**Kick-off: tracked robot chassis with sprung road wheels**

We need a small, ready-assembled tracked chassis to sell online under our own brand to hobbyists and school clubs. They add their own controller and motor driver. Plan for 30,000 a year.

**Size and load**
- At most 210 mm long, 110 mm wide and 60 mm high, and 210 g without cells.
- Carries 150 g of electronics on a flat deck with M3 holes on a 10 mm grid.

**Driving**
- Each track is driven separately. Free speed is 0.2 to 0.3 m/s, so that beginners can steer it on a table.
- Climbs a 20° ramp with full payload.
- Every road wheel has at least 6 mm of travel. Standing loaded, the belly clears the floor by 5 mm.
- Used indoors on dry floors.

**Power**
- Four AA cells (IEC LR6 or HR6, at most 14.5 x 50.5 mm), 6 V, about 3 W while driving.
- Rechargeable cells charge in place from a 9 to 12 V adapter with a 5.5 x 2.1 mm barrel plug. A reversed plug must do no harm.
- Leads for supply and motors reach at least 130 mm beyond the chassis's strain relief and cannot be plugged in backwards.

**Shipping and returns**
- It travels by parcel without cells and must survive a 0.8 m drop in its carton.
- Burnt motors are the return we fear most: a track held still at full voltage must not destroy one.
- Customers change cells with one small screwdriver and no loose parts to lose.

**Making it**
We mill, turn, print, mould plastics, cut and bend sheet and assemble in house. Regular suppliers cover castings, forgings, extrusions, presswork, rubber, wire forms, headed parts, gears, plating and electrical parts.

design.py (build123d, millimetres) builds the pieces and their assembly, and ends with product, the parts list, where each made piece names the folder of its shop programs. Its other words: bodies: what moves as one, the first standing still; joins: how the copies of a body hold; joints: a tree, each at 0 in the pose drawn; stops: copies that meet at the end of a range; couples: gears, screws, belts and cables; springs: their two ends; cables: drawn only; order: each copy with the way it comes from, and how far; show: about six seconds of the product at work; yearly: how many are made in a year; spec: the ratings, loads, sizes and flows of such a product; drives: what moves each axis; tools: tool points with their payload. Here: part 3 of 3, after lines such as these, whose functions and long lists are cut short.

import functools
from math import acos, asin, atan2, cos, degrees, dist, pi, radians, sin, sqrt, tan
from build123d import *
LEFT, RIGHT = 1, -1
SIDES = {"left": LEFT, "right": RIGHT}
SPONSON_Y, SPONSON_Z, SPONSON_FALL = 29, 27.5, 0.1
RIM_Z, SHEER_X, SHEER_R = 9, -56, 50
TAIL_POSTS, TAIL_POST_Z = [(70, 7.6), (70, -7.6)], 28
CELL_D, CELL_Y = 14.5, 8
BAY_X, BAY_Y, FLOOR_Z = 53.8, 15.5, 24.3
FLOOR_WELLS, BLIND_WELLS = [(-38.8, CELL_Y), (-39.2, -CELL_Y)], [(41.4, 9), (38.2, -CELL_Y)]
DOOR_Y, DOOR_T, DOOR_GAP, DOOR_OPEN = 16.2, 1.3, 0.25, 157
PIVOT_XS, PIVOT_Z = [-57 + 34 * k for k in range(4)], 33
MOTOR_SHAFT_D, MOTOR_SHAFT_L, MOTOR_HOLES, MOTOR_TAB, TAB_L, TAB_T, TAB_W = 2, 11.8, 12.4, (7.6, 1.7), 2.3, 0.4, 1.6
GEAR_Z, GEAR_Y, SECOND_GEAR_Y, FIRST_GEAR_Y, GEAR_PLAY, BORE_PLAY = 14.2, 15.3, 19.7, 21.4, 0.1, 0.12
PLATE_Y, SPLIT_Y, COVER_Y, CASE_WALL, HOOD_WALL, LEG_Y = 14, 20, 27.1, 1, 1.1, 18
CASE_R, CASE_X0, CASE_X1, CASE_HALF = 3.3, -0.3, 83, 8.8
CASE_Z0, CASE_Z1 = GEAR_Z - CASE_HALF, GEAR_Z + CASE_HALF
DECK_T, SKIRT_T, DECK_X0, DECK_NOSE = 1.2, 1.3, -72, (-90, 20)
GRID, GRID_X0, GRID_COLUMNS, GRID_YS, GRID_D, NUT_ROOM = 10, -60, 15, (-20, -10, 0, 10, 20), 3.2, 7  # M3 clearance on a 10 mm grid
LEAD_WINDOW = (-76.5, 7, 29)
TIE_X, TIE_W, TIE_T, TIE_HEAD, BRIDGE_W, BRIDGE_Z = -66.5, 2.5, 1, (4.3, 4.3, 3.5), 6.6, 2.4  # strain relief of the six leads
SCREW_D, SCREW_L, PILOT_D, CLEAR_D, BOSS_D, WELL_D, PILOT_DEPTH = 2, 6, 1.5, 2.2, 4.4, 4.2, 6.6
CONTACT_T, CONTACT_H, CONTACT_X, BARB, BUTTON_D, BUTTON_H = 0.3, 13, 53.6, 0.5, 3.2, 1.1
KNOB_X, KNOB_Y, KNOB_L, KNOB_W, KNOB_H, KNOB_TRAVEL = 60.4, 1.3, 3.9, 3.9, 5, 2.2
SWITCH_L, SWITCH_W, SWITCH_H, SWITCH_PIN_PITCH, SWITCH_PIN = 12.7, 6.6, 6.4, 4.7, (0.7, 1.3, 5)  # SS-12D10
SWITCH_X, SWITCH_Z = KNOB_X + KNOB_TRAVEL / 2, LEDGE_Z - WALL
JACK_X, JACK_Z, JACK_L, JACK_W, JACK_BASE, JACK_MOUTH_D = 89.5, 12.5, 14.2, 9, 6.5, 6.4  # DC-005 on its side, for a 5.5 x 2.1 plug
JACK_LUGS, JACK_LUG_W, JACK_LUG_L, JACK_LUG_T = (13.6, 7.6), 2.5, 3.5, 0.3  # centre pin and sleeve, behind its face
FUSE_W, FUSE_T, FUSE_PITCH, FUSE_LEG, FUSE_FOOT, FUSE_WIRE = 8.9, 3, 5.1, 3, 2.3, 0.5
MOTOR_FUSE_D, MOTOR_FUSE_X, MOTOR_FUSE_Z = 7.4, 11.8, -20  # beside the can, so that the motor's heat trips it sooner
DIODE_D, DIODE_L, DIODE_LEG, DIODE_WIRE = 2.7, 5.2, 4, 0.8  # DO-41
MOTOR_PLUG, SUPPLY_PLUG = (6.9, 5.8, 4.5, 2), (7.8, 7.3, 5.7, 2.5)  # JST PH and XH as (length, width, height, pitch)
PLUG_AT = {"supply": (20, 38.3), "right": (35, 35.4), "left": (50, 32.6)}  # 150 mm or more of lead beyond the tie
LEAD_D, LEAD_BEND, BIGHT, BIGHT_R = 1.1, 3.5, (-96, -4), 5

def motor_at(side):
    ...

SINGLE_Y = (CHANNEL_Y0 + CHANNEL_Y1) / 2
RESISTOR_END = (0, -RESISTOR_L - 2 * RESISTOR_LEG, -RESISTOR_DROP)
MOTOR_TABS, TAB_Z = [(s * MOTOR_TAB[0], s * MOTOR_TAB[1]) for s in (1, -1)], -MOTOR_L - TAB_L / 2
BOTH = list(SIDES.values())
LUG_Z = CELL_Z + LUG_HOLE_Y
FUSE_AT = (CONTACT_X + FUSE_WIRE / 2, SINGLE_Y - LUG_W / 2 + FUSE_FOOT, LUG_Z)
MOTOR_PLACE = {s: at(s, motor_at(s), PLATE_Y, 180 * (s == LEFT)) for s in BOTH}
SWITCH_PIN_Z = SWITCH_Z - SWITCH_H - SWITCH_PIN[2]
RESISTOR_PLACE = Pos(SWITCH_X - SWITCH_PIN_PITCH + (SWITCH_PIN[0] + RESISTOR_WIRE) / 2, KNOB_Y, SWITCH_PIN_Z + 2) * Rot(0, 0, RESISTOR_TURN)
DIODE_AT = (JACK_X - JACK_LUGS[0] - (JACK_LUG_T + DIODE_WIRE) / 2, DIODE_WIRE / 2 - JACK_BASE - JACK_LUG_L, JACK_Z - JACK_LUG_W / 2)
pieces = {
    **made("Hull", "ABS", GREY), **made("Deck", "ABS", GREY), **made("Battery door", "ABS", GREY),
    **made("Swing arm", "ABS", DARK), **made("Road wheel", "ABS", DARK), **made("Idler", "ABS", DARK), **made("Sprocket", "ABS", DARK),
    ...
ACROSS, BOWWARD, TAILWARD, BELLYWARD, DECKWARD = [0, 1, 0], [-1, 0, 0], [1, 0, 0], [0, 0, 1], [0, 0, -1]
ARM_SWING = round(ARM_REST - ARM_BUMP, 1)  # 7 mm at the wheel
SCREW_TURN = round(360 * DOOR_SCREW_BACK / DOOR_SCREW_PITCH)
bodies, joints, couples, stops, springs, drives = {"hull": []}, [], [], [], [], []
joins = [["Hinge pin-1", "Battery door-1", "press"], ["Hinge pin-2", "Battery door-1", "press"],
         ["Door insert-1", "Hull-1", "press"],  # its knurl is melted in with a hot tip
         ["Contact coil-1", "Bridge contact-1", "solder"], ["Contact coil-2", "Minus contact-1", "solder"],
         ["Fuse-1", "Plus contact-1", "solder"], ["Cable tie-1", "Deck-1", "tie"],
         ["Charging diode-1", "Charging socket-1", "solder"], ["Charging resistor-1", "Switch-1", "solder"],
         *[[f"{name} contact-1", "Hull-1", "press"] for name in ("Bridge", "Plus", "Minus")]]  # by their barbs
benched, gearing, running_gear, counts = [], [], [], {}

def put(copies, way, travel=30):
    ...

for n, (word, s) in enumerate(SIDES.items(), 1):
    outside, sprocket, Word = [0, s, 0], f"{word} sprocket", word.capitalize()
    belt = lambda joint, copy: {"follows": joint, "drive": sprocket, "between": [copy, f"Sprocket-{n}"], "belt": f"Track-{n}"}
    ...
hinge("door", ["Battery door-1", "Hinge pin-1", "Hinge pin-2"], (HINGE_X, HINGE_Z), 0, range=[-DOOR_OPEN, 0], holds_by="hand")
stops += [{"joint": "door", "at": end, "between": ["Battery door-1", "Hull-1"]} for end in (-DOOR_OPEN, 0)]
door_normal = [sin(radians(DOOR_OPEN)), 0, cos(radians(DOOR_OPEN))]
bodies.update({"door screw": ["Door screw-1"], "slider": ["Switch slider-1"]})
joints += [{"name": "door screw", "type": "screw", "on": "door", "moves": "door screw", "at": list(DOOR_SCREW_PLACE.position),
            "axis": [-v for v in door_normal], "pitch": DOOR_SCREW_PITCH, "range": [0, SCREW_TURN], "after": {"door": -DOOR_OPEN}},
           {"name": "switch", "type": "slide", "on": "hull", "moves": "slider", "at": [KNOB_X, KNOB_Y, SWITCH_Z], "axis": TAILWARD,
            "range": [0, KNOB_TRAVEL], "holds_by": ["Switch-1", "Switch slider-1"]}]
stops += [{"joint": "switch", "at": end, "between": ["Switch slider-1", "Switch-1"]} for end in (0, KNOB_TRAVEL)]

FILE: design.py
order = [
    {"group": "bow contact", "steps": [{"put": ["Bridge contact-1"]}, put(["Contact coil-1"], TAILWARD)]},
    {"group": "tail contact", "steps": [{"put": ["Minus contact-1"]}, put(["Contact coil-2"], BOWWARD)]},
    {"group": "socket", "steps": [{"put": ["Charging socket-1"]}, put(["Charging diode-1"], BOWWARD)]},
    *benched,
    # the sprockets are pressed on with a steel block between the shafts' inner ends, so the case carries none of that force
    {"group": "gearbox", "steps": [{"put": ["@right half"]}, put(["@right motor"], ACROSS, 60), put(["@left motor"], ACROSS, 60),
                                   put(["@left half"], ACROSS), put(["Case screw-1", "Case screw-2"], [0, RIGHT, 0]), *gearing,
                                   put(["Sprocket-1"], [0, LEFT, 0]), put(["Sprocket-2"], [0, RIGHT, 0])]},
    # the tie is threaded here, and only drawn tight once the leads lie in it
    {"group": "tied deck", "steps": [{"put": ["Deck-1"]}, {"put": ["Cable tie-1"], "in_place": "tied"}]},
    {"put": ["Hull-1"]},
    put(["@bow contact"], BELLYWARD), put(["@tail contact"], BELLYWARD), put(["Plus contact-1"], BELLYWARD),
    # the door is pinned while the hull's sides are bare; its recess and tabs line it up
    put(["Battery door-1"], BELLYWARD), put(["Hinge pin-1"], [0, LEFT, 0]), put(["Hinge pin-2"], [0, RIGHT, 0]), put(["Door screw-1"], door_normal, 10),
    put(["Switch-1", "Switch slider-1"], DECKWARD, 40), put(["Switch screw-1", "Switch screw-2"], DECKWARD, 40),
    put(["Charging resistor-1", "Fuse-1"], DECKWARD),
    put(["Door insert-1"], DECKWARD, 40), put(["@socket"], DECKWARD), put(["@gearbox"], DECKWARD, 40), *running_gear,
    put(["@tied deck"], DECKWARD), put(["Deck screw-1", "Deck screw-2"], DECKWARD, 40), put(["Bay screw-1", "Bay screw-2"], BELLYWARD),
    put(["Supply plug-1", "Motor plug-1", "Motor plug-2"], ACROSS),
]

# Supply: four AA cells in series (not supplied), 6 V, 0.5 A driving, 2 A at most with both motors stalled; all leads are 24 AWG (3.5 A).
#   plus contact > PTC fuse (holds 1.35 A, against a short) > middle pin of the slide switch (3 A, the only stop).
#   On: its rear pin > red lead > supply plug (3 A) for the user's motor driver; supply plug > black lead > minus contact.
# Charging, for NiMH cells and only with the switch off: socket's centre > diode > 47 ohm > the switch's front pin; sleeve > minus contact.
#   That is a trickle of 57 mA from 9 V and 120 mA (0.7 W) from 12 V; a reversed plug passes nothing, and the socket never reaches the supply plug.
# Motors: each has a keyed plug (2 A) for a channel of that driver > red lead > its own PTC fuse > tab, and a black lead from the other tab,
#   with 100 nF across the tabs. The fuse holds 0.3 A and trips at 0.6 A, so it passes the rated 0.27 A;
#   with its own 1 ohm a stall draws 0.86 A at 6 V, and 0.69 A at the 4.8 V of rechargeable cells.
# There is no board, brake, encoder or sensor.
LEFTWARD, RIGHTWARD = [0, LEFT, 0], [0, RIGHT, 0]
TIED_Z, LYING_Z, HIGH_Z, SIDE_Z = BRIDGE_Z + LEAD_D / 2, LEAD_D / 2, CASE_Z1 - 3, CASE_Z1 + 2.5
BEHIND_Y, SIDE_Y = PLATE_Y - 0.8, LEG_Y + 0.3  # the lanes behind a motor and beside the bay
FUSED_AT, MINUS_LUG = (FUSE_AT[0], FUSE_AT[1] - FUSE_FOOT, LUG_Z - FUSE_PITCH), (CONTACT_X, -SINGLE_Y, LUG_Z)


def lead(colour, *way):
    return {"d": LEAD_D, "finish": f"{colour} plastic", "through": [["hull", list(point), list(heading)] for point, heading in way]}


def to_plug(lane, name, bight=()):
    """In one of six lanes: through a bend of slack that lets the deck lift off, under the tie, out at the bow, and aft along the left side."""
    y, out, (plug_x, plug_y) = (2.5 - lane) * LEAD_D, lane * LEAD_D, PLUG_AT[name]
    *_, height, pitch = SUPPLY_PLUG if name == "supply" else MOTOR_PLUG
    turn_x, side_y = LEAD_WINDOW[0] - LEAD_BEND - out, SPONSON_Y + LEAD_D + out
    return [((-2 * GRID - 2, y, GEAR_Z + lane * LEAD_D), BOWWARD), ((FLOOR_WELLS[0][0], y, GEAR_Z), (-1, 0, -0.3)),
            ((GRID_X0 + 4, y, RIM_Z), (-1, 0, -0.6)), ((TIE_X + TIE_W, y, TIED_Z), BOWWARD), ((TIE_X - TIE_W, y, TIED_Z), BOWWARD),
            ((LEAD_WINDOW[0] + 1, y, TIED_Z + 1.5), BOWWARD), *bight, ((turn_x, 2 * LEAD_BEND, TIED_Z), (0, 1, -0.3)),
            ((turn_x, SPONSON_Y - 2 * LEAD_BEND, LYING_Z), LEFTWARD), ((DECK_X0, side_y, LYING_Z), TAILWARD), ((plug_x - GRID, side_y, LYING_Z), TAILWARD),
            ((plug_x, plug_y + pitch * (lane % 2 - 0.5), height / 3), TAILWARD)]


def beside_bay(side):
    """Forward in the channel between the bay and the hull's wall, above the gear case."""
    return [((BAY_X, side * SIDE_Y, SIDE_Z), BOWWARD), ((CASE_X0 - 2, side * SIDE_Y, SIDE_Z), BOWWARD), ((-GRID, side * SIDE_Y, HIGH_Z + 1), (-1, -0.6 * side, -1))]


def between_motors(z):
    """Across in the hollow between the two cans, then forward behind the left one."""
    x = (motor_at(LEFT)[0] + motor_at(RIGHT)[0]) / 2
    return [((x, CELL_Y - 1, z), RIGHTWARD), ((x, -CELL_Y, z), RIGHTWARD), ((x - BIGHT_R, -BEHIND_Y, z), BOWWARD), ((CASE_X0 - CASE_R, -BEHIND_Y, z), BOWWARD)]


def on_motor(side, x, y):
    return tuple((MOTOR_PLACE[side] * Pos(x, y, TAB_Z)).position)


FUSE_LEGS = {s: on_motor(s, MOTOR_FUSE_X, MOTOR_TAB[1] + FUSE_PITCH) for s in BOTH}
FREE_TABS = {s: on_motor(s, -MOTOR_TAB[0], TAB_W / 2 - MOTOR_TAB[1]) for s in BOTH}
WELL_Y = TAIL_POSTS[1][1] - WELL_D - 0.7  # the lane round the deck's right well
cables = [
    lead("red", (FUSED_AT, (1, -1, 0)), ((SWITCH_X - 1, KNOB_Y + 2, FUSED_AT[2] + LEAD_BEND), (0.6, -0.3, 1)), ((SWITCH_X, KNOB_Y, SWITCH_PIN_Z), BELLYWARD)),
    lead("red", ((SWITCH_X + SWITCH_PIN_PITCH, KNOB_Y + SWITCH_PIN[1] / 2, SWITCH_PIN_Z + 1), (-0.5, 1, 0)), ((SWITCH_X - 1, PLATE_Y, SIDE_Z), (-0.5, 1, 0)),
         *beside_bay(LEFT), *to_plug(4, "supply")),
    lead("black", (MINUS_LUG, TAILWARD), ((BAY_X + 5.5, -PLATE_Y + 1, SIDE_Z - 1), (0, -1, 0.5)), *beside_bay(RIGHT),
         *to_plug(5, "supply", [((BIGHT[0] + BIGHT_R, BIGHT[1], LYING_Z + 2 * BIGHT_R), BOWWARD), ((*BIGHT, LYING_Z + BIGHT_R), DECKWARD),
                                ((BIGHT[0] + BIGHT_R, BIGHT[1], LYING_Z), TAILWARD)])),
    lead("red", ((RESISTOR_PLACE * Pos(*RESISTOR_END)).position, (1, -0.2, 0.7)), ((TAIL_POSTS[1][0], WELL_Y, CASE_Z1), (1, 0, 0.4)),
         ((*DIODE_AT[:2], DIODE_AT[2] + DIODE_L + 2 * DIODE_LEG), (1, 1, 0))),
    lead("black", (MINUS_LUG, TAILWARD), ((SWITCH_X + 2, WELL_Y, LUG_Z - 1), TAILWARD), ((DIODE_AT[0], WELL_Y, LUG_Z - 2), (1, 0.2, -0.5)),
         ((JACK_X - JACK_LUGS[1], DIODE_AT[1], JACK_Z), (1, 0.7, -1))),
    lead("red", (FUSE_LEGS[LEFT], BOWWARD), ((CASE_X0 - CASE_R, FUSE_LEGS[LEFT][1] + 1, HIGH_Z + 0.5), (-1, 0.5, -0.2)), *to_plug(1, "left")),
    lead("black", (FREE_TABS[LEFT], BELLYWARD), ((motor_at(LEFT)[0] + 1, FREE_TABS[LEFT][1], HIGH_Z - 0.8), BOWWARD),
         ((CASE_X0 - CASE_R, FREE_TABS[LEFT][1], HIGH_Z - 0.8), BOWWARD), *to_plug(0, "left")),
    lead("red", (FUSE_LEGS[RIGHT], BOWWARD), ((FREE_TABS[RIGHT][0] + 1, FUSE_LEGS[RIGHT][1], HIGH_Z + 1.6), BOWWARD), *between_motors(HIGH_Z + 1.6), *to_plug(3, "right")),
    lead("black", (FREE_TABS[RIGHT], (-0.7, 0.3, 1)), ((FREE_TABS[RIGHT][0] - 3, BEHIND_Y - 2, HIGH_Z - 0.8), (-0.3, -0.8, 0.6)), *between_motors(HIGH_Z + 0.4), *to_plug(2, "right")),
]


def drive(left, right, raised_arms=()):
    """Both tracks to these sprocket angles, with the arms of these stations pushed home."""
    return {"left sprocket": left, "right sprocket": right,
            **{f"{word} arm {k}": ARM_SWING * (k in raised_arms) for word in SIDES for k in range(1, len(PIVOT_XS) + 1)}}


product = {
    "name": "Tracked robot chassis with sprung road wheels",
    "yearly": 30000,
    "pieces": pieces, "bodies": bodies, "joins": joins, "joints": joints, "stops": stops, "couples": couples,
    "springs": springs, "cables": cables, "drives": drives, "order": order,
    "tools": [{"on": "Deck-1", "at": [0, 0, 0], "payload_kg": 0.15}],
    "show": [{"move": {"door": -DOOR_OPEN}, "seconds": 0.9}, {"move": {"door screw": SCREW_TURN}, "seconds": 0.4},
             {"move": {"switch": KNOB_TRAVEL}, "seconds": 0.3},
             *[{"move": drive(180 * k, 180 * k, [k]), "seconds": 0.6, "steady": True} for k in range(1, 6)],
             {"move": drive(1440, 360), "seconds": 1.6, "steady": True}],
    "spec": {"grams": 166, "volts": 6, "watts": 3, "size": [None, 97, None]},
}
